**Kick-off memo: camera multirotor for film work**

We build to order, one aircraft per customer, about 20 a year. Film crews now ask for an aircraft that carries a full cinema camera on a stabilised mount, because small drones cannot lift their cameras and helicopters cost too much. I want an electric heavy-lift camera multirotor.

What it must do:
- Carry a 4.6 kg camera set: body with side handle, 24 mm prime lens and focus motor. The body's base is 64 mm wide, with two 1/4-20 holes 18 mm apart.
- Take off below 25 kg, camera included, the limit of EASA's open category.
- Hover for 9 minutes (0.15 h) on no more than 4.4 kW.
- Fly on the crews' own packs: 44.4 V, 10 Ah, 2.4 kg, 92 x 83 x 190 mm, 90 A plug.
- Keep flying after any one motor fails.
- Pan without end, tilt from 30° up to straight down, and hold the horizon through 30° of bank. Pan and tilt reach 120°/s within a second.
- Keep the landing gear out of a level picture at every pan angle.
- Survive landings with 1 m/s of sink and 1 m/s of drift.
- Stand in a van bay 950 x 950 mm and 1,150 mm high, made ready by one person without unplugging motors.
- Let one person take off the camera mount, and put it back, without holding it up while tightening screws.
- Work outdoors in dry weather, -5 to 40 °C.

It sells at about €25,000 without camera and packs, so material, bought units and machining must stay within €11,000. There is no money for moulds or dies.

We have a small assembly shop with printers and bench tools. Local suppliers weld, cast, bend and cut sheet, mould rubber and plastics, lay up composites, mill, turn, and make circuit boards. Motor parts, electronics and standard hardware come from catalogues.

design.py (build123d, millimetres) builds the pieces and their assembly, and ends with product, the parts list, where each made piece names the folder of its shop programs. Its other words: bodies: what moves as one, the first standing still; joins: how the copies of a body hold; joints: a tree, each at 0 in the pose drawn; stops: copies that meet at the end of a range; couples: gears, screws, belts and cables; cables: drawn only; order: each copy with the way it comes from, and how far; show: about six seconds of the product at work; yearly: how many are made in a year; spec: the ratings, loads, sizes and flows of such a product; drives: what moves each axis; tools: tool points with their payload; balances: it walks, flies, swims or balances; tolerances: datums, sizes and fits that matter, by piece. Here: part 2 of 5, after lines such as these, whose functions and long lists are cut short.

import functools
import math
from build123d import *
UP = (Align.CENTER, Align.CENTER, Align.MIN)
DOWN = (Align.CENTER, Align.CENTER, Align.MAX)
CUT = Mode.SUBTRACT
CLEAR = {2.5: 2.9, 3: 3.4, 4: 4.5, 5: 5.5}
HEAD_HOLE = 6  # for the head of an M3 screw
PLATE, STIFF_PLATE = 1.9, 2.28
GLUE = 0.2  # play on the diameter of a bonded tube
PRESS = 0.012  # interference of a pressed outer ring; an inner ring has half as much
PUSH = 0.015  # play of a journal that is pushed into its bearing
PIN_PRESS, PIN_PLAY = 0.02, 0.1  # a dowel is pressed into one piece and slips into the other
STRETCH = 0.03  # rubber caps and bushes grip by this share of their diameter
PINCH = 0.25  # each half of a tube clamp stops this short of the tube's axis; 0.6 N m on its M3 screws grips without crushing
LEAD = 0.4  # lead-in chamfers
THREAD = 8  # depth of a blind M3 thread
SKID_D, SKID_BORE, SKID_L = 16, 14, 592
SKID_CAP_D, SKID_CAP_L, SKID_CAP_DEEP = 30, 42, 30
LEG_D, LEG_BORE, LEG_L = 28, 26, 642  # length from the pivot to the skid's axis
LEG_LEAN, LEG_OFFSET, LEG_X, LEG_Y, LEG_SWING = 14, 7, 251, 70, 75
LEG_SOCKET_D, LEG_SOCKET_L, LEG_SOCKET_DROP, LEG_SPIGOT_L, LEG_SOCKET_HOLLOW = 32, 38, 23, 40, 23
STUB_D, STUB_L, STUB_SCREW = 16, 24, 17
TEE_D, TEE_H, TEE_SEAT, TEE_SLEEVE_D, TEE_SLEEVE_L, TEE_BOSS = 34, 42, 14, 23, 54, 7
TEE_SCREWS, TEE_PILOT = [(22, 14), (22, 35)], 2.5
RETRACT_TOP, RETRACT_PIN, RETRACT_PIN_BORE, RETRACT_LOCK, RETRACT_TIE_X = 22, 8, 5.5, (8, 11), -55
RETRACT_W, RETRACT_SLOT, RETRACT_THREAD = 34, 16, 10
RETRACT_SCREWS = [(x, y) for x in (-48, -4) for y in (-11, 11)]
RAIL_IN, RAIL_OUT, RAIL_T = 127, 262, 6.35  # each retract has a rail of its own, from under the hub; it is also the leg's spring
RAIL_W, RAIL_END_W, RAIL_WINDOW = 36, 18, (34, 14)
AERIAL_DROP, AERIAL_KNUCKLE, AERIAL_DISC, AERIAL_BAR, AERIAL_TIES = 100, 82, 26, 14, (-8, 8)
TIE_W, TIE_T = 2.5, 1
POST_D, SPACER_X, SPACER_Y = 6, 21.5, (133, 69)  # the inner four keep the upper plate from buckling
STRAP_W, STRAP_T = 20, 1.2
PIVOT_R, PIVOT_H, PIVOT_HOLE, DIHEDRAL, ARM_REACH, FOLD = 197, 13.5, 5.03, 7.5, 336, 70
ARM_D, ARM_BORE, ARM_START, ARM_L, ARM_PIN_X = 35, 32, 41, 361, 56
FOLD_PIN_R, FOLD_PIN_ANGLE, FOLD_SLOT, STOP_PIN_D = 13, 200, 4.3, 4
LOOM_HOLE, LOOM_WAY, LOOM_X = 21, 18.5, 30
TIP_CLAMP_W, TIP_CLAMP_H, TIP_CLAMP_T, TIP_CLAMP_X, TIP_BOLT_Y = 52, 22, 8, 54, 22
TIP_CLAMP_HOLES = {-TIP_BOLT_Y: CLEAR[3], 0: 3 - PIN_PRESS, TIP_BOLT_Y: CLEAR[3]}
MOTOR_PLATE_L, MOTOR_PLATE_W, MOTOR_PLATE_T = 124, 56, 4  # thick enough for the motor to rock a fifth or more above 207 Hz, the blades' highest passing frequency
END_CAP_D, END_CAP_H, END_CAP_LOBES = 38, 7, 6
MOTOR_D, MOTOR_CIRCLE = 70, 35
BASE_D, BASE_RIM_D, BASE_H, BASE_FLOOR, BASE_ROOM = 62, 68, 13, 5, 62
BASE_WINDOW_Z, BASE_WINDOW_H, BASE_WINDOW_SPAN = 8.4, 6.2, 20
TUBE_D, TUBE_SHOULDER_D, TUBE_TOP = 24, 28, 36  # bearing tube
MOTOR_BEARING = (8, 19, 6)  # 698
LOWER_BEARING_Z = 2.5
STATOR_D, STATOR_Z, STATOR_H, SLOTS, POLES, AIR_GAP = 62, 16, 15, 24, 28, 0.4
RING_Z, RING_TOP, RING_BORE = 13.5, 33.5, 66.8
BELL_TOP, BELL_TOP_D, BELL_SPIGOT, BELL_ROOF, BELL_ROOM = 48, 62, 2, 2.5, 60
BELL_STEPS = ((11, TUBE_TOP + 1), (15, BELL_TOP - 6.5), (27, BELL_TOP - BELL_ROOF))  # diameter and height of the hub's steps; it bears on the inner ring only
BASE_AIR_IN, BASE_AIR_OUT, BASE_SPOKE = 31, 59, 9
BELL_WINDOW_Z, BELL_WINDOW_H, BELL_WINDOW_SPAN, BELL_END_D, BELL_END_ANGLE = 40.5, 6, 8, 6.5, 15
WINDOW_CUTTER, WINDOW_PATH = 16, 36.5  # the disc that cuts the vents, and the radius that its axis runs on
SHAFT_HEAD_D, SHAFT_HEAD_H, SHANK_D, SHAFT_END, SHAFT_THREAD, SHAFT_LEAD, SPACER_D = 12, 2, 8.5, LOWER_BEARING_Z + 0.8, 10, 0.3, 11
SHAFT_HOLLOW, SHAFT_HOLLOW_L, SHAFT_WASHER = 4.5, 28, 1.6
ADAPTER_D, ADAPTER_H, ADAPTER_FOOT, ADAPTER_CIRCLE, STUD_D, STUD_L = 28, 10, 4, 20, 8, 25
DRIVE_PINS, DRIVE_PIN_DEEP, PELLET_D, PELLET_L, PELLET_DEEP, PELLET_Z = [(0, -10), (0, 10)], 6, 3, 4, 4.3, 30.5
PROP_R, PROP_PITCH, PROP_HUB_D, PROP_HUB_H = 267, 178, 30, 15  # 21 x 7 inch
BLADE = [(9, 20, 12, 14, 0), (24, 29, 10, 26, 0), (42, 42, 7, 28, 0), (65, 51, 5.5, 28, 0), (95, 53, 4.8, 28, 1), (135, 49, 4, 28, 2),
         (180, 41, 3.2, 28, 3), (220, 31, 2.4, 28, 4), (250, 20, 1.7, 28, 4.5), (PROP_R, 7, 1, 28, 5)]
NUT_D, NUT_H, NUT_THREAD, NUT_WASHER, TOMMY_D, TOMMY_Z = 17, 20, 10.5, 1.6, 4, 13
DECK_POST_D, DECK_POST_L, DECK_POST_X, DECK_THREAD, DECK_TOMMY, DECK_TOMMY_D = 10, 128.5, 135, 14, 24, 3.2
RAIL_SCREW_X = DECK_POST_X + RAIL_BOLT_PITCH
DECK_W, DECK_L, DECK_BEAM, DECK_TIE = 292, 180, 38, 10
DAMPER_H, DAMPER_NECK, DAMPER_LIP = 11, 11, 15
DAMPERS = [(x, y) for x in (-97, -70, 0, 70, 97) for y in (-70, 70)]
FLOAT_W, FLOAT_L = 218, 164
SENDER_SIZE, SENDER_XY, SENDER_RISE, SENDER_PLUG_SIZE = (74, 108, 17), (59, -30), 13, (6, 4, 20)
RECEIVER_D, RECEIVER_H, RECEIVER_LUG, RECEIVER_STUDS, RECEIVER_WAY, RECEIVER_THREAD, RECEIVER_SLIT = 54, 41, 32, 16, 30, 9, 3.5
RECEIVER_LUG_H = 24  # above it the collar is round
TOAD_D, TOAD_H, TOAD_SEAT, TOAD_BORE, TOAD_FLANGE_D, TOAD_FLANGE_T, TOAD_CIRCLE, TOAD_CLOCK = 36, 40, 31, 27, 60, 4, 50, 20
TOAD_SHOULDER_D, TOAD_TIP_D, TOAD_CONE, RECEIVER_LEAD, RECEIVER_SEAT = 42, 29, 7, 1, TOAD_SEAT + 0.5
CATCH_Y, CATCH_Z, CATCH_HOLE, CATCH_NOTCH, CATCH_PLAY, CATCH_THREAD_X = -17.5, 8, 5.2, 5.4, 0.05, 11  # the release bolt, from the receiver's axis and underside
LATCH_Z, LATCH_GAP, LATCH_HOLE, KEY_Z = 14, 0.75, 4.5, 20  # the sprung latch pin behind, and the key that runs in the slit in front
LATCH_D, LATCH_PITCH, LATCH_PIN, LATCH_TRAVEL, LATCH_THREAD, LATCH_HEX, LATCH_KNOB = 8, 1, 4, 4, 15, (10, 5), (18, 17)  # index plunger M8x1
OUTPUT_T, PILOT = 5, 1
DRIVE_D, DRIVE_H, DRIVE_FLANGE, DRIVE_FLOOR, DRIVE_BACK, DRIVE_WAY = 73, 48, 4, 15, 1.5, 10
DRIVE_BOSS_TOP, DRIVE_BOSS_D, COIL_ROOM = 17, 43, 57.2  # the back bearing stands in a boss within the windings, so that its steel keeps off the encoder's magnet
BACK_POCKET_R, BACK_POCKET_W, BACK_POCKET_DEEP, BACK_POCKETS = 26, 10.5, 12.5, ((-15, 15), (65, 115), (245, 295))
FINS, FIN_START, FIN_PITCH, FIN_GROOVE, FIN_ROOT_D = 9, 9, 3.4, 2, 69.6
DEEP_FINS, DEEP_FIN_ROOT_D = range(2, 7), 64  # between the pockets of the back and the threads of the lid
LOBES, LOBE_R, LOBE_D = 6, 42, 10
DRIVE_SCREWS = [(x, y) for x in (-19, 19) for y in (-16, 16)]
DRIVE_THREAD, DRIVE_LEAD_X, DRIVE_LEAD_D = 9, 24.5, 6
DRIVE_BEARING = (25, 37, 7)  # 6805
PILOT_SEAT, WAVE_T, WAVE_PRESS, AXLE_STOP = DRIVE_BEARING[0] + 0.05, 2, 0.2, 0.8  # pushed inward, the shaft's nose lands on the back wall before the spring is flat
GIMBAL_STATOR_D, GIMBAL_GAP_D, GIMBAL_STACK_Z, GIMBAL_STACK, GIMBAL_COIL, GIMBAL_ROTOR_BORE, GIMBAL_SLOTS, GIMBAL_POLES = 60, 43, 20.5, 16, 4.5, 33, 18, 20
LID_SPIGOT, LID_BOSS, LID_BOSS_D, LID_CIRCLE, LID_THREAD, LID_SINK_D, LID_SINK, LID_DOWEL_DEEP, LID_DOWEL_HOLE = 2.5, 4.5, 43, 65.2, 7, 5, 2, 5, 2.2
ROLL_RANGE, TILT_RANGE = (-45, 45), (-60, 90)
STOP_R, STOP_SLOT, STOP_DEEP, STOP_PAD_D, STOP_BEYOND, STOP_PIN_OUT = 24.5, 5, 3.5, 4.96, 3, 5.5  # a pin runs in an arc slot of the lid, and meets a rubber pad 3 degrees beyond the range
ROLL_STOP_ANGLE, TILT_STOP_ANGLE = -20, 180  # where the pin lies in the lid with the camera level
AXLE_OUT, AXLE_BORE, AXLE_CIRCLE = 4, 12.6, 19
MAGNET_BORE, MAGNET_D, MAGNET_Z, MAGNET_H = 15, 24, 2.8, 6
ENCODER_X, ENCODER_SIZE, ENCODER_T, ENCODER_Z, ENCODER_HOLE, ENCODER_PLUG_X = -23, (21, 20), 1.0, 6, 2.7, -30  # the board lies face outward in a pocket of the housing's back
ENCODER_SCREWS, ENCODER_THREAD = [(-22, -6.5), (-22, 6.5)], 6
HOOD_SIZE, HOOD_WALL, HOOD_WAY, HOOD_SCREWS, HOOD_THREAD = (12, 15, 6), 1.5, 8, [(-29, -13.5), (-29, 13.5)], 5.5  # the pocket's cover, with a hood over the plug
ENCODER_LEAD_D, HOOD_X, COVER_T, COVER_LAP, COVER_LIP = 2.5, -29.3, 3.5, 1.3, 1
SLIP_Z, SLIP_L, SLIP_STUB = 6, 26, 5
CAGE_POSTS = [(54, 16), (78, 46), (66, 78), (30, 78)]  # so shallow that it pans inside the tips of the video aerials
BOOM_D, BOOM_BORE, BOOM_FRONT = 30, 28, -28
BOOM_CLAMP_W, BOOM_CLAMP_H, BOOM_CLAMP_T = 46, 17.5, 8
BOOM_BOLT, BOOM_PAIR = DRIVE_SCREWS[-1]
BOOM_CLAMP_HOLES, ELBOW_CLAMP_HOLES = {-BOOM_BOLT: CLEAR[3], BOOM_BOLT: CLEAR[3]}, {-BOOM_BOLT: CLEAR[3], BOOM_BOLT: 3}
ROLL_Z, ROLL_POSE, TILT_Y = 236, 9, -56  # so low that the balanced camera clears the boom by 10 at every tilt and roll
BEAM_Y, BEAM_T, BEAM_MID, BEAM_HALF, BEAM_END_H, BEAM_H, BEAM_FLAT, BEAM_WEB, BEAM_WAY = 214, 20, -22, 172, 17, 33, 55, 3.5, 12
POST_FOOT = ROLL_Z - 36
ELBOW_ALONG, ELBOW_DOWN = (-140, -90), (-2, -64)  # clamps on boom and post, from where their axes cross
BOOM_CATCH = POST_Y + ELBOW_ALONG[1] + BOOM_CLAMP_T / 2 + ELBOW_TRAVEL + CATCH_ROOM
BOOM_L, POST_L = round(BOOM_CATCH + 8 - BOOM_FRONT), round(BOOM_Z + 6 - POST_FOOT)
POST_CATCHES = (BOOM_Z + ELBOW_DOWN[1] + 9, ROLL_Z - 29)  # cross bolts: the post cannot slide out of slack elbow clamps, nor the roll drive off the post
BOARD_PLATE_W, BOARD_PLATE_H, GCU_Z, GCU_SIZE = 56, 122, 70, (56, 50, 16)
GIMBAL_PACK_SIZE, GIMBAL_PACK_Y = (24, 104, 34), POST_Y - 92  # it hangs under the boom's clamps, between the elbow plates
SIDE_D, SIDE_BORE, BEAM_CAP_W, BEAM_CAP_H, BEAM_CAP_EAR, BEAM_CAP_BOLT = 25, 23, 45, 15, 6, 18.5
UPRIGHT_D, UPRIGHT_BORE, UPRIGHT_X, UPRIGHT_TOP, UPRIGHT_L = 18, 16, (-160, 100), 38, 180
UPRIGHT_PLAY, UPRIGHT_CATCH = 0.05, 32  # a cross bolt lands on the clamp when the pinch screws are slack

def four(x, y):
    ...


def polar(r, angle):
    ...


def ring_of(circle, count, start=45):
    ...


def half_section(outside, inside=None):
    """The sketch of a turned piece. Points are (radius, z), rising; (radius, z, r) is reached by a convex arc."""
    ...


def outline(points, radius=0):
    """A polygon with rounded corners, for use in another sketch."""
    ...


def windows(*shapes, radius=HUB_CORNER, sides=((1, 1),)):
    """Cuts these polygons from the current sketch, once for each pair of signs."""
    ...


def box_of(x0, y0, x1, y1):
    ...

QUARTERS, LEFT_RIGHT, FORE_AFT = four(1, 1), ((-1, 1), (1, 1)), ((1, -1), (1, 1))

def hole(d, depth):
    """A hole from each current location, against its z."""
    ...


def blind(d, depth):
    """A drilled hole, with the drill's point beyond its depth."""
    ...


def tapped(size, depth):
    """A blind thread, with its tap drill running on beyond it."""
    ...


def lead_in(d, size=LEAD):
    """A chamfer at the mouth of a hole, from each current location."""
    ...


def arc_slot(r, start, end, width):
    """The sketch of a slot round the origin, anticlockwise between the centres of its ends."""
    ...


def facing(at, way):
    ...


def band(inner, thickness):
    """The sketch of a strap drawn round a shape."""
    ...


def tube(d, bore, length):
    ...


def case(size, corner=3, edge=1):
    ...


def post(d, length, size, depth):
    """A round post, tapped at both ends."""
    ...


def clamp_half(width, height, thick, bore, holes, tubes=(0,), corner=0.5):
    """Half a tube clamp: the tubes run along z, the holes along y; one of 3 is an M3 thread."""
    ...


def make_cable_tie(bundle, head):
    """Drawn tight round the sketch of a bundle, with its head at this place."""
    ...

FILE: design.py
def make_arm_tube():
    with BuildPart() as part:
        add(tube(ARM_D, ARM_BORE, ARM_L))
        # two holes in one line underneath take the pins that set the motors square to the pivot
        with Locations(*[facing((ARM_D / 2, 0, x - ARM_START), (1, 0, 0)) for x in (ARM_PIN_X, ARM_REACH + TIP_CLAMP_X)]):
            hole(3 + PIN_PLAY, 3)
    return part.part


def make_tip_clamp():
    return clamp_half(TIP_CLAMP_W, TIP_CLAMP_H, TIP_CLAMP_T, ARM_D, TIP_CLAMP_HOLES)


def make_motor_plate():
    with BuildPart() as part:
        with BuildSketch():
            RectangleRounded(MOTOR_PLATE_L, MOTOR_PLATE_W, 4)
            Circle(10, mode=CUT)  # round the shaft's screw
            with Locations(*ring_of(MOTOR_CIRCLE, 4)):
                Circle(CLEAR[4] / 2, mode=CUT)
            with Locations(*four(TIP_CLAMP_X, TIP_BOLT_Y)):
                Circle(CLEAR[3] / 2, mode=CUT)
            windows([(32, -6), (58, -17), (58, 17), (32, 6)], radius=3, sides=LEFT_RIGHT)
            windows([(-5, 14), (5, 14), (12, 24.5), (-12, 24.5)], radius=2.5, sides=FORE_AFT)  # under the motor's air windows
        extrude(amount=MOTOR_PLATE_T)
    return part.part


def make_tube_end_cap():
    way, plug = LOOM_WAY / 2, (ARM_BORE - 0.3) / 2
    with BuildPart() as part:
        revolve(half_section([(plug - 0.8, -10), (plug, -9), (plug, 0), (END_CAP_D / 2, 0), (END_CAP_D / 2, END_CAP_H - 1), (END_CAP_D / 2 - 1, END_CAP_H)],
                             [(plug - 2.2, -10), (plug - 2.2, 3.5), (way, 3.5), (way, END_CAP_H - 1), (way + 1, END_CAP_H)]), Axis.Z)
        with PolarLocations(END_CAP_D / 2 + 3, END_CAP_LOBES):
            Cylinder(5.5, END_CAP_H, align=UP, mode=CUT)
    return part.part


# Rotor motors

def vent(span):
    """What the disc cutter sweeps for one vent, about +x."""
    with BuildSketch() as sketch:
        SlotArc(Edge.make_circle(WINDOW_PATH, start_angle=-span, end_angle=span), WINDOW_CUTTER)
    return sketch.sketch


SEAT_R, STATOR_SPIGOT_R, LOWER_SEAT, UPPER_SEAT = (MOTOR_BEARING[1] - PRESS) / 2, TUBE_D / 2 - 0.02, LOWER_BEARING_Z + MOTOR_BEARING[2], TUBE_TOP - MOTOR_BEARING[2]
BASE_OUT = [(BASE_D / 2, 0), (BASE_RIM_D / 2, BASE_H - 3), (BASE_RIM_D / 2, BASE_H), (TUBE_SHOULDER_D / 2, BASE_H), (TUBE_SHOULDER_D / 2, STATOR_Z),
            (STATOR_SPIGOT_R, STATOR_Z), (STATOR_SPIGOT_R, TUBE_TOP - LEAD), (TUBE_D / 2 - LEAD, TUBE_TOP)]
BASE_IN = [(SEAT_R + LEAD, 0), (SEAT_R, LEAD), (SEAT_R, LOWER_SEAT), (8.25, LOWER_SEAT), (8.25, UPPER_SEAT), (SEAT_R, UPPER_SEAT), (SEAT_R, TUBE_TOP - LEAD), (SEAT_R + LEAD, TUBE_TOP)]


def base_air():
    """Four windows in the floor, between the spokes that hold the screws."""
    with BuildSketch() as sketch:
        Circle(BASE_AIR_OUT / 2)
        Circle(BASE_AIR_IN / 2, mode=CUT)
        with PolarLocations(0, 2, 45, 180):
            Rectangle(BASE_D, BASE_SPOKE, mode=CUT)
        fillet(sketch.vertices().filter_by(lambda v: min(abs(v.X), abs(v.Y)) > 1), 3.3)
    return sketch.sketch


def make_motor_base():
    with BuildPart() as part:
        revolve(half_section(BASE_OUT, BASE_IN), Axis.Z)
        with BuildSketch(Plane.XY.offset(BASE_FLOOR)):
            Circle(BASE_ROOM / 2)
            Circle(TUBE_SHOULDER_D / 2, mode=CUT)
        extrude(amount=BASE_H, mode=CUT)
        with Locations((0, 0, BASE_FLOOR)):
            with Locations(*ring_of(MOTOR_CIRCLE, 4)):
                hole(4, BASE_FLOOR)
        extrude(base_air(), BASE_FLOOR, mode=CUT)
        with BuildSketch(Plane.XY.offset(BASE_WINDOW_Z)):
            with PolarLocations(0, 4):
                add(vent(BASE_WINDOW_SPAN))
        extrude(amount=BASE_WINDOW_H / 2, both=True, mode=CUT)
    return part.part


def make_stator_core():
    with BuildPart() as part:
        with BuildSketch():
            Circle(STATOR_D / 2)
            Circle(STATOR_D / 2 - 1.4, mode=CUT)
            with PolarLocations(STATOR_D / 2, SLOTS, start_angle=180 / SLOTS):
                Rectangle(6, 1.8, mode=CUT)
            with PolarLocations(23, SLOTS):
                Rectangle(14, 2.4)
            Circle(17)
            Circle(TUBE_D / 2, mode=CUT)
        extrude(amount=STATOR_H)
    return part.part


def make_stator_coils():
    with BuildPart() as part:
        with BuildSketch(Plane.XY.offset(-3)):
            with PolarLocations(0, SLOTS):
                add(outline([(18, -2.1), (29, -3.4), (29, 3.4), (18, 2.1)]))
        extrude(amount=STATOR_H + 6)
        with BuildSketch():
            with PolarLocations(23, SLOTS):
                Rectangle(14, 2.4)
        extrude(amount=STATOR_H, mode=CUT)
        with BuildSketch(Plane.XY.offset(STATOR_H + 1)):  # the wires from coil to coil
            Circle(19)
            Circle(17.2, mode=CUT)
        extrude(amount=1.5)
    return part.part


def make_magnet_ring():
    with BuildPart() as part:
        with BuildSketch():
            Circle(RING_BORE / 2 - 0.01)
            Circle(STATOR_D / 2 + AIR_GAP, mode=CUT)
            with PolarLocations(STATOR_D / 2 + AIR_GAP, POLES):
                Rectangle(3, 1.2, mode=CUT)
        extrude(amount=RING_TOP - BELL_SPIGOT - STATOR_Z + 0.5)
    return part.part


FLUX_OUT = [(MOTOR_D / 2 - 0.3, RING_Z), (MOTOR_D / 2, RING_Z + 0.3), (MOTOR_D / 2, RING_TOP - 0.3), (MOTOR_D / 2 - 0.3, RING_TOP)]
FLUX_IN = [(RING_BORE / 2 + 0.3, RING_Z), (RING_BORE / 2, RING_Z + 0.3), (RING_BORE / 2, RING_TOP - 0.3), (RING_BORE / 2 + 0.3, RING_TOP)]


def make_flux_ring():
    with BuildPart() as part:
        revolve(half_section(FLUX_OUT, FLUX_IN), Axis.Z)
    return part.part


BELL_FOOT, BELL_BORE, BELL_SPIGOT_R = RING_TOP - BELL_SPIGOT, SHANK_D - 0.03, RING_BORE / 2 - 0.015
BELL_OUT = [(RING_BORE / 2 - 0.3, BELL_FOOT), (BELL_SPIGOT_R, BELL_FOOT + 0.3), (BELL_SPIGOT_R, RING_TOP), (MOTOR_D / 2 - 0.5, RING_TOP),
            (MOTOR_D / 2 - 0.5, RING_TOP + 2), (BELL_TOP_D / 2 + 0.6, BELL_TOP - 0.8), (BELL_TOP_D / 2 - 0.2, BELL_TOP)]
BELL_IN = [(31.6, BELL_FOOT), (31.6, TUBE_TOP), (BELL_BORE / 2, TUBE_TOP), (BELL_BORE / 2, BELL_TOP - LEAD), (BELL_BORE / 2 + LEAD, BELL_TOP)]


def make_motor_bell():
    with BuildPart() as part:
        revolve(half_section(BELL_OUT, BELL_IN), Axis.Z)
        for hub, roof in BELL_STEPS:
            with BuildSketch(Plane.XY.offset(TUBE_TOP)):
                Circle(BELL_ROOM / 2)
                Circle(hub / 2, mode=CUT)
            extrude(amount=roof - TUBE_TOP, mode=CUT)
        with BuildSketch(Plane.XY.offset(BELL_TOP)):  # air inlets between the spokes
            with PolarLocations(0, 6):
                SlotArc(Edge.make_circle(22, start_angle=-10, end_angle=10), 10)
        extrude(amount=-BELL_ROOF, mode=CUT)
        with Locations(*[(x, y, BELL_TOP) for x, y in ring_of(ADAPTER_CIRCLE, 4)]):
            hole(3, BELL_TOP - BELL_STEPS[1][1])
        with BuildSketch(Plane.XY.offset(BELL_WINDOW_Z)):
            with PolarLocations(0, 6):
                add(vent(BELL_WINDOW_SPAN))
        extrude(amount=BELL_WINDOW_H / 2, both=True, mode=CUT)
        with Locations(*[facing((*polar(MOTOR_D / 2, a), BELL_WINDOW_Z), (*polar(1, a), 0)) for a in bell_end_angles()]):
            hole(BELL_END_D, 8)
    return part.part


def bell_end_angles():
    return [60 * k + s * BELL_END_ANGLE for k in range(6) for s in (-1, 1)]


SHAFT_R, SHANK_R, SHAFT_HEAD_R = (MOTOR_BEARING[0] - PUSH) / 2, SHANK_D / 2, SHAFT_HEAD_D / 2 - 0.02
SHAFT_OUT = [(SHAFT_R - 0.3, SHAFT_END), (SHAFT_R, SHAFT_END + 0.3), (SHAFT_R, TUBE_TOP + 0.3), (SHANK_R, TUBE_TOP + 1.3), (SHANK_R, BELL_TOP), (SHAFT_HEAD_R, BELL_TOP),
             (SHAFT_HEAD_R, BELL_TOP + SHAFT_HEAD_H - LEAD), (SHAFT_HEAD_D / 2 - LEAD, BELL_TOP + SHAFT_HEAD_H)]


def make_motor_shaft():
    """Its end screw clamps both inner rings and their spacer against the bell, so that thrust has a solid path either way. The journal passes the bell's bore freely."""
    with BuildPart() as part:
        revolve(half_section(SHAFT_OUT), Axis.Z)
        with Locations(facing((0, 0, SHAFT_END), (0, 0, -1))):
            tapped(4, SHAFT_THREAD)
            lead_in(4, SHAFT_LEAD)
        with Locations((0, 0, BELL_TOP + SHAFT_HEAD_H)):
            blind(SHAFT_HOLLOW, SHAFT_HOLLOW_L)
    return part.part


SPACER_BORE, SPACER_L = MOTOR_BEARING[0] + 0.1, UPPER_SEAT - LOWER_SEAT


def make_bearing_spacer():
    return tube(SPACER_D, SPACER_BORE, SPACER_L)


STUD_END, STUD_NECK = ADAPTER_H + STUD_L, ADAPTER_H + PROP_HUB_H - 4
ADAPTER_OUT = [(ADAPTER_D / 2, 0), (ADAPTER_D / 2, ADAPTER_H - 0.5), (ADAPTER_D / 2 - 0.5, ADAPTER_H), (STUD_D / 2, ADAPTER_H), (STUD_D / 2, STUD_NECK), (3.15, STUD_NECK),
               (3.15, STUD_NECK + 2.5), (STUD_D / 2, STUD_NECK + 2.5), (STUD_D / 2, STUD_END - 0.9), (3.1, STUD_END)]
ADAPTER_IN = [(SHAFT_HEAD_D / 2, 0), (SHAFT_HEAD_D / 2, SHAFT_HEAD_H + 0.5), (0, SHAFT_HEAD_H + 0.5), (0, STUD_END)]


def make_propeller_adapter():
    """Two pins drive the propeller, and a nylon pellet in the stud's thread locks the nut."""
    with BuildPart() as part:
        revolve(half_section(ADAPTER_OUT, ADAPTER_IN), Axis.Z)
        with BuildSketch(Plane.XY.offset(ADAPTER_FOOT)):
            with PolarLocations(ADAPTER_CIRCLE / 2 + 5, 4, start_angle=45):
                SlotCenterToCenter(10, 7)
        extrude(amount=ADAPTER_H, mode=CUT)
        with Locations(*[(x, y, ADAPTER_FOOT) for x, y in ring_of(ADAPTER_CIRCLE, 4)]):
            hole(CLEAR[3], ADAPTER_FOOT)
        with Locations(*[(x, y, ADAPTER_H) for x, y in DRIVE_PINS]):
            hole(3 - PIN_PRESS, ADAPTER_H)
        with Locations(facing((STUD_D / 2, 0, PELLET_Z), (1, 0, 0))):
            blind(PELLET_D, PELLET_DEEP)
    return part.part


NUT_OUT = [(NUT_D / 2, 0), (NUT_D / 2, 2), (4.2, NUT_H - 2.6, 36), (0, NUT_H, 4.8)]


def make_lock_pellet():
    with BuildPart() as part:
        Cylinder(PELLET_D / 2 + 0.02, PELLET_L, align=DOWN)
    return part.part


def make_bullet_nut():
    with BuildPart() as part:
        revolve(half_section(NUT_OUT), Axis.Z)
        with Locations(Rot(180, 0, 0)):
            hole(STUD_D, NUT_THREAD)
            hole(6.8, NUT_THREAD + 2)
        with Locations(facing((NUT_D / 2, 0, TOMMY_Z), (1, 0, 0))):
            hole(TOMMY_D, NUT_D)  # for a tommy bar, which gives the 5 N m
    return part.part


def blade_section(r, chord, thick, steepest, rise):
    """An aerofoil across the blade, its leading edge toward +y."""
    angle = min(math.degrees(math.atan(PROP_PITCH / (2 * math.pi * r))), steepest)
    camber = 0.035 * chord * min(1, r / 60)
    side = lambda s: [(chord * (0.42 - t), 4 * camber * t * (1 - t) + s * (1.3 * thick * math.sqrt(t) * (1 - t) + 0.2 * t)) for t in (1, 0.75, 0.5, 0.25, 0.07)]
    points = [*side(1), (0.42 * chord, 0), *side(-1)[::-1]]
    with BuildSketch(Plane.YZ.offset(r)) as sketch:
        with BuildLine(Pos(0, rise) * Rot(0, 0, angle)):
            Spline(*points)
            Line(points[-1], points[0])
        make_face()
    return sketch.sketch


@functools.cache
def make_ccw_propeller():
    """It turns anticlockwise seen from +z, and lifts toward +z."""
    with BuildPart() as blade:
        loft([blade_section(*row) for row in BLADE])
    with BuildPart() as part:
        Cylinder(PROP_HUB_D / 2, PROP_HUB_H)
        with PolarLocations(0, 2):
            add(blade.part)
        Cylinder(STUD_D / 2 + 0.05, 2 * PROP_HUB_H, mode=CUT)
        with Locations(*DRIVE_PINS):
            Cylinder(1.6, 2 * PROP_HUB_H, mode=CUT)
    return part.part


def make_cw_propeller():
    with BuildPart() as part:
        add(mirror(make_ccw_propeller(), Plane.XZ, mode=Mode.PRIVATE))
    return part.part


# Landing gear

RAIL_HOLES = [(DECK_POST_X, 0), (RAIL_SCREW_X, 0), *[(LEG_X + x, y) for x, y in RETRACT_SCREWS]]


def make_gear_rail():
    """It lies along +x, from the aircraft's middle."""
    with BuildPart() as part:
        with BuildSketch():
            side = [(RAIL_IN, RAIL_END_W / 2), (RAIL_SCREW_X + 5, RAIL_W / 2), (RAIL_OUT, RAIL_W / 2)]
            add(outline([*side, *[(x, -y) for x, y in side[::-1]]], 5))
            with Locations((LEG_X - 22, 0)):
                SlotOverall(*RAIL_WINDOW, mode=CUT)
            with Locations(*RAIL_HOLES):
                Circle(CLEAR[4] / 2, mode=CUT)
        extrude(amount=RAIL_T)
    return part.part


def make_retract_case():
    """About its pivot; +x is outboard."""
    with BuildPart() as part:
        with BuildSketch(Plane.XZ):
            add(outline([(-61, RETRACT_TOP), (-61, 4), (-25, 4), (-20, -9), (6, -10), (18, 3), (18, RETRACT_TOP)], 1.5))
        extrude(amount=RETRACT_W / 2, both=True)
        with Locations(facing((-61, 0, 11), (-1, 0, 0))):
            Cylinder(7, 9, align=UP)  # the motor's end
        with Locations((4, 0, 11)):
            Box(40, RETRACT_SLOT, 30, align=DOWN, mode=CUT)
        with BuildSketch(Plane.XZ):
            Circle(RETRACT_PIN / 2 + 0.03)
        extrude(amount=RETRACT_W, both=True, mode=CUT)
        for side in (-1, 1):
            with BuildSketch(Plane.XZ.offset(side * RETRACT_W / 2)):
                with Locations((-10, 12)):
                    SlotOverall(12, 3)  # the track of the locking pin
                with Locations((-41, 10)):
                    RectangleRounded(30, 7, 1)
                with Locations(RETRACT_LOCK):
                    Circle(3)
            extrude(amount=-side, mode=CUT)
        with Locations(*[(x, y, RETRACT_TOP) for x, y in RETRACT_SCREWS]):
            hole(4, RETRACT_THREAD)
    return part.part


def make_retract_bushes():
    """The flanges of the pivot's bushes, and the caps on the locking pin."""
    with BuildPart() as part:
        with Locations(*[facing((0, s * RETRACT_W / 2, 0), (0, s, 0)) for s in (-1, 1)]):
            add(tube(11, RETRACT_PIN_BORE, 1.2))
        with Locations(*[facing((RETRACT_LOCK[0], s * (RETRACT_W / 2 - 1), RETRACT_LOCK[1]), (0, s, 0)) for s in (-1, 1)]):
            Cylinder(2.5, 1.6, align=UP)
    return part.part


def make_retract_tie():
    """It holds the actuator's lead at the motor's end, round case and rail."""
    with BuildSketch() as bundle:
        add(outline([(s * x, z) for s in (1, -1) for x, z in ((RETRACT_W / 2, 4), (RAIL_W / 2, RETRACT_TOP), (RAIL_W / 2, RETRACT_TOP + RAIL_T))[::s]]))
    return make_cable_tie(bundle.sketch, (0, 4 - TIE_T / 2, 0))


def make_retract_trunnion():
    """About its pivot; the leg hangs along -z."""
    with BuildPart() as part:
        with BuildSketch(Plane.XZ):
            Circle(9)
            add(outline([(-9, 0), (1 - LEG_OFFSET - 9, -LEG_SOCKET_DROP), (8 - LEG_OFFSET, -LEG_SOCKET_DROP), (6, -6)]))
        extrude(amount=RETRACT_SLOT / 2 - 0.1, both=True)
        with Locations(Rot(90, 0, 0)):
            Cylinder(RETRACT_PIN / 2, RETRACT_W - 0.2)
            Cylinder(RETRACT_PIN_BORE / 2, RETRACT_W, mode=CUT)
        with Locations((-LEG_OFFSET, 0, -LEG_SOCKET_DROP)):
            Cylinder(STUB_D / 2 - 0.02, STUB_L, align=DOWN)
        with Locations(facing((STUB_D / 2 - LEG_OFFSET, 0, -LEG_SOCKET_DROP - STUB_SCREW), (1, 0, 0))):
            hole(4, STUB_D)
    return part.part


LEG_SPIGOT_R, LEG_SOCKET_END = (LEG_BORE - GLUE) / 2, -LEG_SOCKET_L - LEG_SPIGOT_L
LEG_SOCKET_OUT = [(LEG_SPIGOT_R - 0.6, LEG_SOCKET_END), (LEG_SPIGOT_R, LEG_SOCKET_END + 0.6), (LEG_SPIGOT_R, -LEG_SOCKET_L), (LEG_SOCKET_D / 2, -LEG_SOCKET_L), (LEG_SOCKET_D / 2, -3), (LEG_SOCKET_D / 2 - 3, 0)]
LEG_SOCKET_IN = [(LEG_SOCKET_HOLLOW / 2, LEG_SOCKET_END), (LEG_SOCKET_HOLLOW / 2, -STUB_L - 2), (STUB_D / 2, -STUB_L - 2), (STUB_D / 2, -LEAD), (STUB_D / 2 + LEAD, 0)]


def make_leg_socket():
    with BuildPart() as part:
        revolve(half_section(LEG_SOCKET_OUT, LEG_SOCKET_IN), Axis.Z)
        with Locations(facing((LEG_SOCKET_D / 2, 0, -STUB_SCREW), (1, 0, 0))):
            hole(CLEAR[4], LEG_SOCKET_D)
    return part.part


def make_skid_tee():
    """One half, on +x. The skid runs along y through the origin, the leg along z."""
    with BuildPart() as part:
        revolve(half_section([(TEE_SLEEVE_D / 2 - 1, 0), (TEE_D / 2 - 0.5, TEE_SEAT), (TEE_D / 2, TEE_H - 1), (TEE_D / 2 - 1, TEE_H)]), Axis.Z)
        with Locations(Rot(90, 0, 0)):
            Cylinder(TEE_SLEEVE_D / 2, TEE_SLEEVE_L)
        with BuildSketch(Plane.YZ):
            add(outline([(-26.5, 0), (26.5, 0), (26.5, TEE_H - 1.5), (-26.5, TEE_H - 1.5)], 4))
        extrude(amount=TEE_BOSS)
        split(bisect_by=Plane.YZ.offset(PINCH), keep=Keep.TOP)
        with Locations((0, 0, TEE_H)):
            hole(LEG_D, TEE_H - TEE_SEAT)
        with Locations(Rot(90, 0, 0)):
            Cylinder(SKID_D / 2, TEE_SLEEVE_L, mode=CUT)
        for side, d in ((1, CLEAR[3]), (-1, TEE_PILOT)):
            with Locations(*[facing((TEE_BOSS, side * y, z), (1, 0, 0)) for y, z in TEE_SCREWS]):
                hole(d, TEE_BOSS)
    return part.part


def make_skid_cap():
    r, bore = SKID_CAP_D / 2, SKID_D * (1 - STRETCH) / 2
    with BuildPart() as part:
        revolve(half_section([(r - 3, 0), (r, 3, 3), (r, SKID_CAP_L - 4), (r - 4, SKID_CAP_L, 4)],
                             [(bore, 0), (bore, SKID_CAP_DEEP), (0, SKID_CAP_DEEP), (0, SKID_CAP_L)]), Axis.Z)
        with Locations((0, 0, 10), (0, 0, 19), (0, 0, 28)):
            Torus(r + 0.4, 1.6, mode=CUT)
    return part.part


def make_aerial_arm():
    """It reaches along -x from the leg, whose axis is z."""
    with BuildPart() as part:
        with Locations((-LEG_D / 2 - 3, 0, 0)):
            Box(13, 20, 26)
        with BuildSketch(Plane.XZ):
            add(outline([(-LEG_D / 2 - 8, -11), (-32, -AERIAL_BAR / 2), (-AERIAL_KNUCKLE, -AERIAL_BAR / 2 + 1), (-AERIAL_KNUCKLE, AERIAL_BAR / 2 - 1), (-32, AERIAL_BAR / 2), (-LEG_D / 2 - 8, 11)]))
            with Locations((-AERIAL_KNUCKLE, 0)):
                Circle(AERIAL_DISC / 2)
                Circle(CLEAR[3] / 2, mode=CUT)
                with PolarLocations(0, 4):
                    add(arc_slot(7.5, -22, 22, 3.6), mode=CUT)
        extrude(amount=7)
        Cylinder(LEG_D / 2, 30, mode=CUT)
        with Locations(*[(0, 0, z) for z in AERIAL_TIES]):
            with Locations((-LEG_D / 2 - 3.5, 0, 0)):
                Box(2, 30, TIE_W + 1, mode=CUT)  # for the cable ties
    return part.part

def make_aerial_tie():
    with BuildSketch() as bundle:
        Circle(LEG_D / 2)
        add(outline([(-LEG_D / 2 - 2.5, -10.2), (-9, -LEG_D / 2 + 1.2), (0, -LEG_D / 2), (0, LEG_D / 2), (-9, LEG_D / 2 - 1.2), (-LEG_D / 2 - 2.5, 10.2)]))
    with BuildPart() as part:
        extrude(band(bundle.sketch, TIE_T), TIE_W / 2, both=True)
        with Locations((0, LEG_D / 2 + 2.5, 0)):
            Box(5, 4, 4.7)
    return part.part


def make_video_aerial():
    """A paddle along -x from its knuckle, which lies on y = 0."""
    with BuildPart() as part:
        with BuildSketch(Plane.XZ):
            Circle(AERIAL_DISC / 2 - 1)
            with Locations((-18, 0)):
                Rectangle(20, 10)
            Circle(CLEAR[3] / 2, mode=CUT)
            with PolarLocations(0, 4):
                add(arc_slot(7.5, -22, 22, 3.6), mode=CUT)
        extrude(amount=-7)
        with BuildSketch(Plane.XZ.offset(-3.5)):
            add(outline([(-22, -6), (-22, 6), (-88, 6), (-82, -7)], 1.5))
        extrude(amount=10, both=True)
    return part.part


# Deck

def make_deck_post():
    with BuildPart() as part:
        add(post(DECK_POST_D, DECK_POST_L, 4, DECK_THREAD))
        with Locations(facing((DECK_POST_D / 2, 0, DECK_POST_L - DECK_TOMMY), (1, 0, 0))):
            hole(DECK_TOMMY_D, DECK_POST_D)  # for a tommy bar
    return part.part


def make_deck():
    with BuildPart() as part:
        with BuildSketch():
            RectangleRounded(DECK_W, DECK_L, 6)
            with Locations(*four(DECK_POST_X, LEG_Y)):
                Circle(CLEAR[4] / 2, mode=CUT)
            with Locations(*DAMPERS):
                Circle(DAMPER_NECK / 2, mode=CUT)
            with GridLocations((DECK_W - DECK_TIE) / 3, 1, 3, 1):
                RectangleRounded((DECK_W - 4 * DECK_TIE) / 3, DECK_L - 2 * DECK_BEAM, 10, mode=CUT)
        extrude(amount=STIFF_PLATE)
    return part.part


def make_gimbal_plate():
    with BuildPart() as part:
        with BuildSketch():
            RectangleRounded(FLOAT_W, FLOAT_L, 10)
            Circle(RECEIVER_WAY / 2, mode=CUT)
            with Locations(*four(RECEIVER_STUDS, RECEIVER_STUDS)):
                Circle(CLEAR[3] / 2, mode=CUT)
            with Locations(*DAMPERS):
                Circle(DAMPER_NECK / 2, mode=CUT)
            windows(box_of(40, 10, 100, 54), box_of(42, -46, 76, -6))  # behind and under the video sender
        extrude(amount=PLATE)
    return part.part


def make_damper():
    neck, lip, top = DAMPER_NECK / 2, DAMPER_LIP / 2, DAMPER_H + PLATE
    with BuildPart() as part:
        revolve(half_section([(lip - 1.5, -STIFF_PLATE - 2), (lip, -STIFF_PLATE), (neck, -STIFF_PLATE), (neck, 0), (lip, 0), (lip, DAMPER_H, 7.3), (neck, DAMPER_H), (neck, top), (lip, top), (lip - 1.5, top + 2)],
                             [(2.5, -STIFF_PLATE - 2), (2.5, top + 2)]), Axis.Z)
    return part.part


def make_video_sender():
    w, l, h = SENDER_SIZE
    with BuildPart() as part:
        add(case(SENDER_SIZE, 6, 2))
        with Locations((4, -l / 2, 7)):
            Box(9, 8, 4, mode=CUT)  # video sockets
        with Locations((21, -l / 2, 7)):
            Box(13, 8, 4.5, mode=CUT)
        with Locations((-4, 0, h)):
            Box(3, l, 1, mode=CUT)
        with Locations(facing((w / 2, 30, 8), (1, 0, 0))):
            Cylinder(3.5, 26, align=UP)  # aerial lead's plug
    return part.part


def make_release_receiver():
    """A slit collar. The spigot is pushed up until the latch pin springs into it; the release bolt then draws the collar shut."""
    tangent = polar(RECEIVER_D / 2, 90 - 2 * math.degrees(math.atan(2 * LATCH_D / RECEIVER_D)))
    with BuildPart() as part:
        with BuildSketch() as plan:
            Circle(RECEIVER_D / 2)
            add(outline([(-RECEIVER_LUG, -RECEIVER_D / 2), (0, -RECEIVER_D / 2), tangent, (LATCH_D, RECEIVER_D / 2), (-RECEIVER_LUG / 2, RECEIVER_D / 2), (-RECEIVER_LUG, 8)]))
            fillet(plan.vertices().filter_by_position(Axis.X, -RECEIVER_LUG - 1, -1), 4)
            Circle(RECEIVER_WAY / 2, mode=CUT)
            Rectangle(RECEIVER_SLIT, RECEIVER_D, align=(Align.CENTER, Align.MAX), mode=CUT)
        extrude(amount=RECEIVER_H)
        with Locations((0, 0, RECEIVER_LUG_H)):
            add(tube(2 * RECEIVER_D, RECEIVER_D, RECEIVER_H), mode=CUT)
        with Locations(Rot(180, 0, 0)):
            hole(TOAD_D, RECEIVER_SEAT)
            lead_in(TOAD_D, RECEIVER_LEAD)
        with Locations(facing((0, RECEIVER_D / 2, LATCH_Z), (0, 1, 0))):
            hole(LATCH_D, RECEIVER_D / 2)
        with Locations(*[(x, y, RECEIVER_H) for x, y in four(RECEIVER_STUDS, RECEIVER_STUDS)]):
            tapped(3, RECEIVER_THREAD)
        with Locations(facing((-RECEIVER_LUG, CATCH_Y, CATCH_Z), (-1, 0, 0))):
            hole(CATCH_HOLE, RECEIVER_LUG + CATCH_THREAD_X)
            hole(5, RECEIVER_LUG + RECEIVER_D / 2)
    return part.part


TOAD_R, TOAD_SHOULDER = TOAD_D / 2 - 0.025, TOAD_H - TOAD_SEAT
TOAD_OUT = [(TOAD_FLANGE_D / 2, 0), (TOAD_FLANGE_D / 2, TOAD_FLANGE_T - 0.5), (TOAD_FLANGE_D / 2 - 0.5, TOAD_FLANGE_T), (TOAD_SHOULDER_D / 2, TOAD_FLANGE_T), (TOAD_SHOULDER_D / 2, TOAD_SHOULDER),
            (TOAD_R, TOAD_SHOULDER), (TOAD_R, TOAD_H - TOAD_CONE), (TOAD_TIP_D / 2, TOAD_H)]
TOAD_IN = [(TOAD_BORE / 2 + LEAD, 0), (TOAD_BORE / 2, LEAD), (TOAD_BORE / 2, TOAD_H)]
TOAD_NOTCH_Z = TOAD_SHOULDER + CATCH_Z


def make_release_spigot():
    with BuildPart() as part:
        revolve(half_section(TOAD_OUT, TOAD_IN), Axis.Z)
        with Locations((0, CATCH_Y + 2.5 + CATCH_PLAY, TOAD_NOTCH_Z)):  # the release bolt lies in this notch, so that a slack clamp cannot drop the gimbal
            Box(TOAD_D, 10, CATCH_NOTCH, align=(Align.CENTER, Align.MAX, Align.CENTER), mode=CUT)
        with Locations(*[(x, y, TOAD_FLANGE_T) for x, y in ring_of(TOAD_CIRCLE, 4, TOAD_CLOCK)]):
            hole(CLEAR[3], TOAD_FLANGE_T)
        for side, z, d in ((1, LATCH_Z, LATCH_HOLE), (-1, KEY_Z, 3 - PIN_PRESS)):
            with Locations(facing((0, side * TOAD_D / 2, TOAD_SHOULDER + z), (0, side, 0))):
                hole(d, TOAD_D / 2)
    return part.part


AXLE_R = (DRIVE_BEARING[0] - PUSH) / 2
OUTPUT_OUT = [(TOAD_FLANGE_D / 2 - 1, 0), (TOAD_FLANGE_D / 2, 1), (TOAD_FLANGE_D / 2, OUTPUT_T), (TOAD_BORE / 2 - 0.025, OUTPUT_T), (TOAD_BORE / 2 - 0.025, OUTPUT_T + 1.6), (TOAD_BORE / 2 - LEAD, OUTPUT_T + 2)]
OUTPUT_IN = [(PILOT_SEAT / 2, 0), (PILOT_SEAT / 2, PILOT), (DRIVE_WAY / 2, PILOT), (DRIVE_WAY / 2, OUTPUT_T + 2)]


def make_pan_flange():
    with BuildPart() as part:
        revolve(half_section(OUTPUT_OUT, OUTPUT_IN), Axis.Z)
        with Locations(*[(x, y, OUTPUT_T + 2) for x, y in ring_of(AXLE_CIRCLE, 4)]):
            hole(CLEAR[3], OUTPUT_T + 2)
        with Locations(*[(x, y, OUTPUT_T) for x, y in ring_of(TOAD_CIRCLE, 4, TOAD_CLOCK)]):
            hole(3, OUTPUT_T)
    return part.part


# Gimbal drive

def lobed_flange():
    with BuildSketch() as sketch:
        Circle(DRIVE_D / 2 + 0.5)
        with PolarLocations(LOBE_R - 5, LOBES):
            SlotCenterToCenter(10, LOBE_D)
        fillet([v for v in sketch.vertices() if math.hypot(v.X, v.Y) < DRIVE_D / 2 + 1 and abs(v.Y) > 1], 5)
        with PolarLocations(LOBE_R, LOBES):
            Circle(CLEAR[3] / 2, mode=CUT)
    return sketch.sketch


RACE_R, BLANK_R, HOUSING_H = DRIVE_BEARING[1] / 2, LOBE_R + LOBE_D / 2 + 0.5, DRIVE_H - DRIVE_FLANGE
BACK_BEARING_Z, FRONT_BEARING_Z = DRIVE_BOSS_TOP - DRIVE_BEARING[2], HOUSING_H - LID_BOSS
STATOR_SEAT_R = GIMBAL_STATOR_D / 2 + 0.025
HOUSING_OUT = [(BLANK_R, 0), (BLANK_R, DRIVE_FLANGE), (DRIVE_D / 2, DRIVE_FLANGE), (DRIVE_D / 2, HOUSING_H)]
HOUSING_IN = [(DRIVE_WAY / 2, 0), (DRIVE_WAY / 2, DRIVE_BACK), (15.25, DRIVE_BACK), (15.25, BACK_BEARING_Z - WAVE_T), (RACE_R, BACK_BEARING_Z - WAVE_T), (RACE_R, DRIVE_BOSS_TOP - LEAD), (RACE_R + LEAD, DRIVE_BOSS_TOP),
              (COIL_ROOM / 2, DRIVE_BOSS_TOP), (COIL_ROOM / 2, GIMBAL_STACK_Z), (STATOR_SEAT_R, GIMBAL_STACK_Z), (STATOR_SEAT_R, HOUSING_H - LEAD), (STATOR_SEAT_R + LEAD, HOUSING_H)]
FIN_GROOVES = [FIN_START + k * FIN_PITCH for k in range(FINS)]
LID_SCREWS, LID_DOWEL = ring_of(LID_CIRCLE, LOBES, 180 / LOBES), polar(LID_CIRCLE / 2, 180)


def encoder_pocket(grown=0):
    with BuildSketch() as sketch:
        with Locations((ENCODER_X + 0.5, 0)):
            RectangleRounded(ENCODER_SIZE[0] + 2 + 2 * grown, ENCODER_SIZE[1] + 1 + 2 * grown, 3.25 + grown)
    return sketch.sketch


def back_pockets():
    with BuildSketch() as sketch:
        for start, end in BACK_POCKETS:
            add(arc_slot(BACK_POCKET_R, start, end, BACK_POCKET_W))
    return sketch.sketch


def make_drive_housing():
    with BuildPart() as part:
        revolve(half_section(HOUSING_OUT, HOUSING_IN), Axis.Z)
        with BuildSketch():
            Circle(BLANK_R + 1)
            add(lobed_flange(), mode=CUT)
        extrude(amount=DRIVE_FLANGE, mode=CUT)
        with Locations(*[(0, 0, z) for z in FIN_GROOVES]):
            add(tube(DRIVE_D + 2, FIN_ROOT_D, FIN_GROOVE), mode=CUT)
        with Locations(*[(0, 0, FIN_GROOVES[k]) for k in DEEP_FINS]):
            add(tube(DRIVE_D, DEEP_FIN_ROOT_D, FIN_GROOVE), mode=CUT)
        with Locations((0, 0, DRIVE_FLOOR)):
            add(tube(COIL_ROOM, DRIVE_BOSS_D, DRIVE_BOSS_TOP - DRIVE_FLOOR), mode=CUT)
        extrude(back_pockets(), BACK_POCKET_DEEP, mode=CUT)
        with Locations(*[(x, y, HOUSING_H) for x, y in LID_SCREWS]):
            tapped(2.5, LID_THREAD)
        with Locations((*LID_DOWEL, HOUSING_H)):
            blind(2 - PIN_PRESS, LID_DOWEL_DEEP)
        with Locations(*[facing((x, y, 0), (0, 0, -1)) for x, y in DRIVE_SCREWS]):
            tapped(3, DRIVE_THREAD)
        with Locations((DRIVE_LEAD_X, 0, DRIVE_FLOOR)):
            hole(DRIVE_LEAD_D, DRIVE_FLOOR)
        extrude(encoder_pocket(), ENCODER_Z, mode=CUT)
        with Locations(*[facing((x, y, ENCODER_Z), (0, 0, -1)) for x, y in ENCODER_SCREWS]):
            tapped(2.5, ENCODER_THREAD)
        with Locations(*[facing((x, y, 0), (0, 0, -1)) for x, y in HOOD_SCREWS]):
            tapped(2.5, HOOD_THREAD)
    return part.part


def make_encoder_cover():
    """It shuts the encoder's pocket, and with it the magnet's room: a lip stands in the pocket, and the lead leaves the hood through a rubber bush. The drive's back is z = 0, and the hood stands toward +z."""
    w, l, h = HOOD_SIZE
    with BuildPart() as part:
        with BuildSketch():
            add(encoder_pocket(COVER_LAP))
            with Locations(HOOD_SCREWS[0]):
                SlotCenterPoint((0, HOOD_SCREWS[1][1]), (0, 0), 7)
            with Locations(*HOOD_SCREWS):
                Circle(CLEAR[2.5] / 2, mode=CUT)
        extrude(amount=HOOD_WALL)
        extrude(band(encoder_pocket(-0.25 - COVER_LIP), COVER_LIP), -COVER_LIP)
        with BuildSketch():
            with Locations((HOOD_X, 0)):
                RectangleRounded(w, l, 3)
        extrude(amount=h)
        with BuildSketch():
            with Locations((HOOD_X, 0)):
                RectangleRounded(w - 2 * HOOD_WALL, l - 2 * HOOD_WALL, 3 - HOOD_WALL)
        extrude(amount=h - HOOD_WALL, mode=CUT)
        with Locations((HOOD_X, 0, h)):
            hole(HOOD_WAY, h)
    return part.part


LID_FOOT, LID_SEAT_R, LID_SPIGOT_R = HOUSING_H - LID_SPIGOT, RACE_R - PRESS / 2, STATOR_SEAT_R - 0.01
LID_OUT = [(LID_BOSS_D / 2, FRONT_BEARING_Z), (LID_BOSS_D / 2, LID_FOOT), (LID_SPIGOT_R - LEAD, LID_FOOT), (LID_SPIGOT_R, LID_FOOT + LEAD), (LID_SPIGOT_R, HOUSING_H),
           (BLANK_R, HOUSING_H), (BLANK_R, DRIVE_H)]
LID_IN = [(LID_SEAT_R + LEAD, FRONT_BEARING_Z), (LID_SEAT_R, FRONT_BEARING_Z + LEAD), (LID_SEAT_R, FRONT_BEARING_Z + DRIVE_BEARING[2]), (16, FRONT_BEARING_Z + DRIVE_BEARING[2]), (16, DRIVE_H)]
STOP_REACH = STOP_BEYOND + 2 * math.degrees(math.asin((STOP_PIN_D + STOP_PAD_D) / 4 / STOP_R))
STOP_ARCS = [(level - high - STOP_REACH, level - low + STOP_REACH) for level, (low, high) in ((ROLL_STOP_ANGLE, ROLL_RANGE), (TILT_STOP_ANGLE, TILT_RANGE))]


def make_drive_lid():
    """All three lids have the stop slots of roll and tilt; pan uses neither."""
    with BuildPart() as part:
        revolve(half_section(LID_OUT, LID_IN), Axis.Z)
        with BuildSketch(Plane.XY.offset(HOUSING_H)):
            Circle(BLANK_R + 1)
            add(lobed_flange(), mode=CUT)
            with Locations(*LID_SCREWS):
                Circle(CLEAR[2.5] / 2)
            with Locations(LID_DOWEL):
                Circle(LID_DOWEL_HOLE / 2)
        extrude(amount=DRIVE_FLANGE, mode=CUT)
        with Locations(*[(x, y, DRIVE_H) for x, y in LID_SCREWS]):
            hole(LID_SINK_D, LID_SINK)
        with BuildSketch(Plane.XY.offset(DRIVE_H)):
            for start, end in STOP_ARCS:
                add(arc_slot(STOP_R, start, end, STOP_SLOT))
        extrude(amount=-STOP_DEEP, mode=CUT)
    return part.part


def make_stop_pad():
    with BuildPart() as part:
        Cylinder(STOP_PAD_D / 2, STOP_DEEP, align=DOWN)
    return part.part


ROTOR_Z, ROTOR_H, AXLE_END = GIMBAL_STACK_Z - 1, GIMBAL_STACK + 2, DRIVE_H + AXLE_OUT
ROTOR_SEAT_R, NOSE_R, NOSE_Z, NOSE_END, COLLAR_R, COLLAR_Z = GIMBAL_ROTOR_BORE / 2 - 0.02, MAGNET_BORE / 2 - 0.02, DRIVE_BACK + AXLE_STOP, MAGNET_Z + MAGNET_H, 17.5, ROTOR_Z - 1.5
AXLE_WAIST_D, AXLE_WAIST_Z, AXLE_WAIST_L = 24, ROTOR_Z + 3.5, ROTOR_H - 7  # the rotor is bonded on two lands
AXLE_PROFILE = [(NOSE_R - 0.3, NOSE_Z), (NOSE_R, NOSE_Z + 0.3), (NOSE_R, NOSE_END), (AXLE_R - LEAD, NOSE_END), (AXLE_R, NOSE_END + LEAD), (AXLE_R, DRIVE_BOSS_TOP), (14.25, DRIVE_BOSS_TOP),
                (14.25, COLLAR_Z), (COLLAR_R, COLLAR_Z), (COLLAR_R, ROTOR_Z), (ROTOR_SEAT_R, ROTOR_Z), (ROTOR_SEAT_R, ROTOR_Z + ROTOR_H - LEAD), (ROTOR_SEAT_R - LEAD, ROTOR_Z + ROTOR_H),
                (14.25, ROTOR_Z + ROTOR_H), (14.25, FRONT_BEARING_Z), (AXLE_R, FRONT_BEARING_Z), (AXLE_R, AXLE_END - LEAD), (AXLE_R - LEAD, AXLE_END)]


def make_drive_shaft():
    """Its nose carries the encoder's ring magnet, which has one pair of poles."""
    with BuildPart() as part:
        revolve(half_section(AXLE_PROFILE, [(AXLE_BORE / 2, NOSE_Z), (AXLE_BORE / 2, AXLE_END)]), Axis.Z)
        with Locations((0, 0, AXLE_WAIST_Z)):
            add(tube(2 * COLLAR_R, AXLE_WAIST_D, AXLE_WAIST_L), mode=CUT)
        with Locations(*[(x, y, AXLE_END) for x, y in ring_of(AXLE_CIRCLE, 4)]):
            tapped(3, THREAD)
    return part.part


def make_gimbal_stator():
    with BuildPart() as part:
        add(tube(GIMBAL_STATOR_D, GIMBAL_GAP_D, GIMBAL_STACK))
        with PolarLocations(GIMBAL_GAP_D / 2, GIMBAL_SLOTS):
            Box(2.4, 1.2, GIMBAL_STACK, align=UP, mode=CUT)
    return part.part


def make_gimbal_windings():
    with BuildPart() as part:
        with Locations((0, 0, -GIMBAL_COIL), (0, 0, GIMBAL_STACK)):
            add(tube(GIMBAL_STATOR_D - 4, GIMBAL_GAP_D + 2.6, GIMBAL_COIL))
        with Locations((0, 0, -GIMBAL_COIL), (0, 0, GIMBAL_STACK + GIMBAL_COIL)):
            with PolarLocations(GIMBAL_GAP_D / 2 + 4, GIMBAL_SLOTS):
                Box(9, 0.9, 1.5 * GIMBAL_COIL, mode=CUT)
    return part.part


def make_gimbal_rotor():
    with BuildPart() as part:
        add(tube(GIMBAL_GAP_D - 1.2, GIMBAL_ROTOR_BORE, ROTOR_H))
        with PolarLocations(GIMBAL_GAP_D / 2 - 0.6, GIMBAL_POLES):
            Box(4.8, 0.5, ROTOR_H, align=UP, mode=CUT)
    return part.part


def make_encoder_board():
    """About the drive's axis."""
    with BuildPart() as part:
        with BuildSketch():
            with Locations((ENCODER_X, 0)):
                RectangleRounded(*ENCODER_SIZE, 3)
            with Locations(*ENCODER_SCREWS):
                Circle(ENCODER_HOLE / 2, mode=CUT)
        extrude(amount=ENCODER_T)
    return part.part


def make_slip_ring_case():
    with BuildPart() as part:
        add(tube(AXLE_BORE - 0.1, SLIP_STUB + 0.1, SLIP_L))
    return part.part


def make_slip_ring_rotor():
    """A soft bush in the housing's back turns it, and lets it follow the shaft."""
    with BuildPart() as part:
        with Locations((0, 0, SLIP_L - 2)):
            Cylinder(SLIP_STUB / 2, SLIP_L - 2 + SLIP_Z + 1, align=DOWN)
    return part.part


def make_cable_cover():
    """On the back of the tilt drive; it stands toward +z."""
    with BuildPart() as part:
        with BuildSketch():
            SlotCenterToCenter(2 * math.hypot(BOOM_BOLT, BOOM_PAIR), 10, rotation=math.degrees(math.atan2(BOOM_PAIR, BOOM_BOLT)))
            Circle(15)
            with Locations((BOOM_BOLT, BOOM_PAIR), (-BOOM_BOLT, -BOOM_PAIR)):
                Circle(CLEAR[3] / 2, mode=CUT)
        extrude(amount=COVER_T)
        revolve(half_section([(12, 0), (12, 13), (11, 14)]), Axis.Z)
        extrude(Rot(0, 0, 180) * encoder_pocket(COVER_LAP + 0.3), HOOD_WALL + 0.2, mode=CUT)  # over the encoder's cover
        Cylinder(10, 12, align=UP, mode=CUT)
        with Locations((0, 12, 0)):
            Box(8, 10, 12, align=UP, mode=CUT)
    return part.part


# Gimbal frame

def make_cage_frame():
    feet = [polar(LOBE_R, 0), polar(LOBE_R, 60)]
    nodes = [feet[0], *CAGE_POSTS, feet[1]]
    with BuildPart() as part:
        with BuildSketch():
            for a, b in [*zip(nodes, nodes[1:]), (nodes[2], nodes[4])]:
                SlotCenterPoint(((a[0] + b[0]) / 2, (a[1] + b[1]) / 2), a, 6)
            with Locations(*nodes):
                Circle(4.5)
                Circle(CLEAR[3] / 2, mode=CUT)
        extrude(amount=PLATE)
    return part.part


def make_cage_post():
    return post(POST_D, DRIVE_H, 3, THREAD)


def drilled_tube(d, bore, length, *holes):
    """Each cross hole has its height, its angle round the tube and its diameter."""
    with BuildPart() as part:
        add(tube(d, bore, length))
        for z, angle, size in holes:
            with Locations(facing((*polar(d / 2, angle), z), (*polar(1, angle), 0))):
                hole(size, d)
    return part.part


def make_boom_tube():
    return drilled_tube(BOOM_D, BOOM_BORE, BOOM_L, (-BOOM_FRONT, 90, DRIVE_WAY), (BOOM_CATCH - BOOM_FRONT, 90, CLEAR[3]))


def make_post_tube():
    return drilled_tube(BOOM_D, BOOM_BORE, POST_L, (ROLL_Z - POST_FOOT, 90, DRIVE_WAY), *[(z - POST_FOOT, angle, CLEAR[3]) for z, angle in zip(POST_CATCHES, (90, 0))])


def make_upright_tube():
    return drilled_tube(UPRIGHT_D, UPRIGHT_BORE, UPRIGHT_L, (UPRIGHT_L - UPRIGHT_TOP + UPRIGHT_CATCH, 90, CLEAR[3]))


def make_tube_tie(leads, outboard):
    """Round a side tube and the leads under it, with its head away from the camera."""
    r, big = leads / 2, SIDE_D / 2
    side = math.degrees(math.asin((big - r) / (big + r)))
    (x0, y0), (x1, y1) = polar(big, side), polar(r, side)
    with BuildSketch() as bundle:
        Circle(big)
        add(outline([(x0, y0), (x1, big + r + y1), (-x1, big + r + y1), (-x0, y0)]))
        with Locations((0, big + r)):
            Circle(r)
    return make_cable_tie(bundle.sketch, Rot(0, 0, 90 * outboard) * Pos(0, -big - TIE_T / 2, 0))


def make_boom_clamp():
    return clamp_half(BOOM_CLAMP_W, BOOM_CLAMP_H, BOOM_CLAMP_T, BOOM_D, BOOM_CLAMP_HOLES)


def make_elbow_clamp():
    return clamp_half(BOOM_CLAMP_W, BOOM_CLAMP_H, BOOM_CLAMP_T, BOOM_D, ELBOW_CLAMP_HOLES)


def elbow_bolts(side):
    return [*[(y, side * BOOM_BOLT) for y in ELBOW_ALONG], *[(-side * BOOM_BOLT, z) for z in ELBOW_DOWN]]


def elbow_plate(side):
    """It is screwed to one half of each clamp, and the pinch screws' heads stand in it: they are slackened for balancing while the elbow stays square."""
    edge, (front, back), (top, low) = BOOM_CLAMP_W / 2 + 2, ELBOW_ALONG, ELBOW_DOWN
    with BuildPart() as part:
        with BuildSketch():
            add(outline([(front - 6, edge), (front - 6, -edge), (-edge, low - 6), (edge, low - 6), (edge, top + 6), (back + 38, top + 6), (back + 6, edge)], 4))
            with Locations(*elbow_bolts(side)):
                Circle(CLEAR[3] / 2, mode=CUT)
            with Locations(*elbow_bolts(-side)):
                Circle(HEAD_HOLE / 2, mode=CUT)
            windows([(front + 7, 17), (back - 7, 17), (back - 7, -34), (front + 7, -21)], [(back + 7, 12), (back + 35, -5), (-edge - 8, -5), (back + 7, -34)],
                    [(back + 14, -39), (-edge, -11), (-edge, -61)], box_of(-15, low + 7, 17, top - 7))
        extrude(amount=STIFF_PLATE)
    return part.part


def make_left_elbow_plate():
    return elbow_plate(-1)


def make_right_elbow_plate():
    return elbow_plate(1)


def make_controller_plate():
    with BuildPart() as part:
        with BuildSketch():
            with Locations((0, BOARD_PLATE_H / 2 - BOOM_PAIR - 8)):
                RectangleRounded(BOARD_PLATE_W, BOARD_PLATE_H, 5)
            with Locations(*DRIVE_SCREWS, *[(x, GCU_Z + y) for x, y in four(21, 17)]):
                Circle(CLEAR[3] / 2, mode=CUT)
            with Locations((0, 12)):
                RectangleRounded(26, 60, 6, mode=CUT)
            with Locations((0, GCU_Z)):
                RectangleRounded(32, 40, 6, mode=CUT)
        extrude(amount=PLATE)
    return part.part


def make_gimbal_controller():
    with BuildPart() as part:
        add(case(GCU_SIZE, 4, 1.5))
        with Locations(*[facing((x, y, 0), (0, 0, -1)) for x, y in four(21, 17)]):
            hole(3, 8)
    return part.part


def make_gimbal_radio():
    with BuildPart() as part:
        add(case((30, 62, 20), 2, 1))
        with Locations((0, -14, 20)):
            Box(26, 32, 9, align=UP)
        with Locations(facing((0, 31, 14), (0, 1, 0))):
            Cylinder(4, 18, align=UP)  # aerial socket
    return part.part


def make_gimbal_pack_strap():
    w, _, h = GIMBAL_PACK_SIZE
    with BuildSketch() as bundle:
        Circle(BOOM_D / 2)
        add(outline([(-BOOM_D / 2, 0), (BOOM_D / 2, 0), (w / 2, -BOOM_CLAMP_W / 2 - h), (-w / 2, -BOOM_CLAMP_W / 2 - h)]))
    with BuildPart() as part:
        extrude(Plane.XZ * band(bundle.sketch, STRAP_T), STRAP_W / 2, both=True)
    return part.part


def beam_windows():
    """The four triangles of the cross brace on one side, from the beam's middle."""
    top = lambda x: BEAM_H - (BEAM_H - BEAM_END_H) * (x - BEAM_FLAT) / (BEAM_HALF - 20 - BEAM_FLAT) - BEAM_WEB / 2
    inner, node, outer = BEAM_FLAT, 102, BEAM_HALF - 17
    corners = [(inner, top(inner)), (outer, top(outer)), (outer, -top(outer)), (inner, -top(inner))]
    return [[a, b, (node, 0)] for a, b in zip(corners, [*corners[1:], corners[0]])]
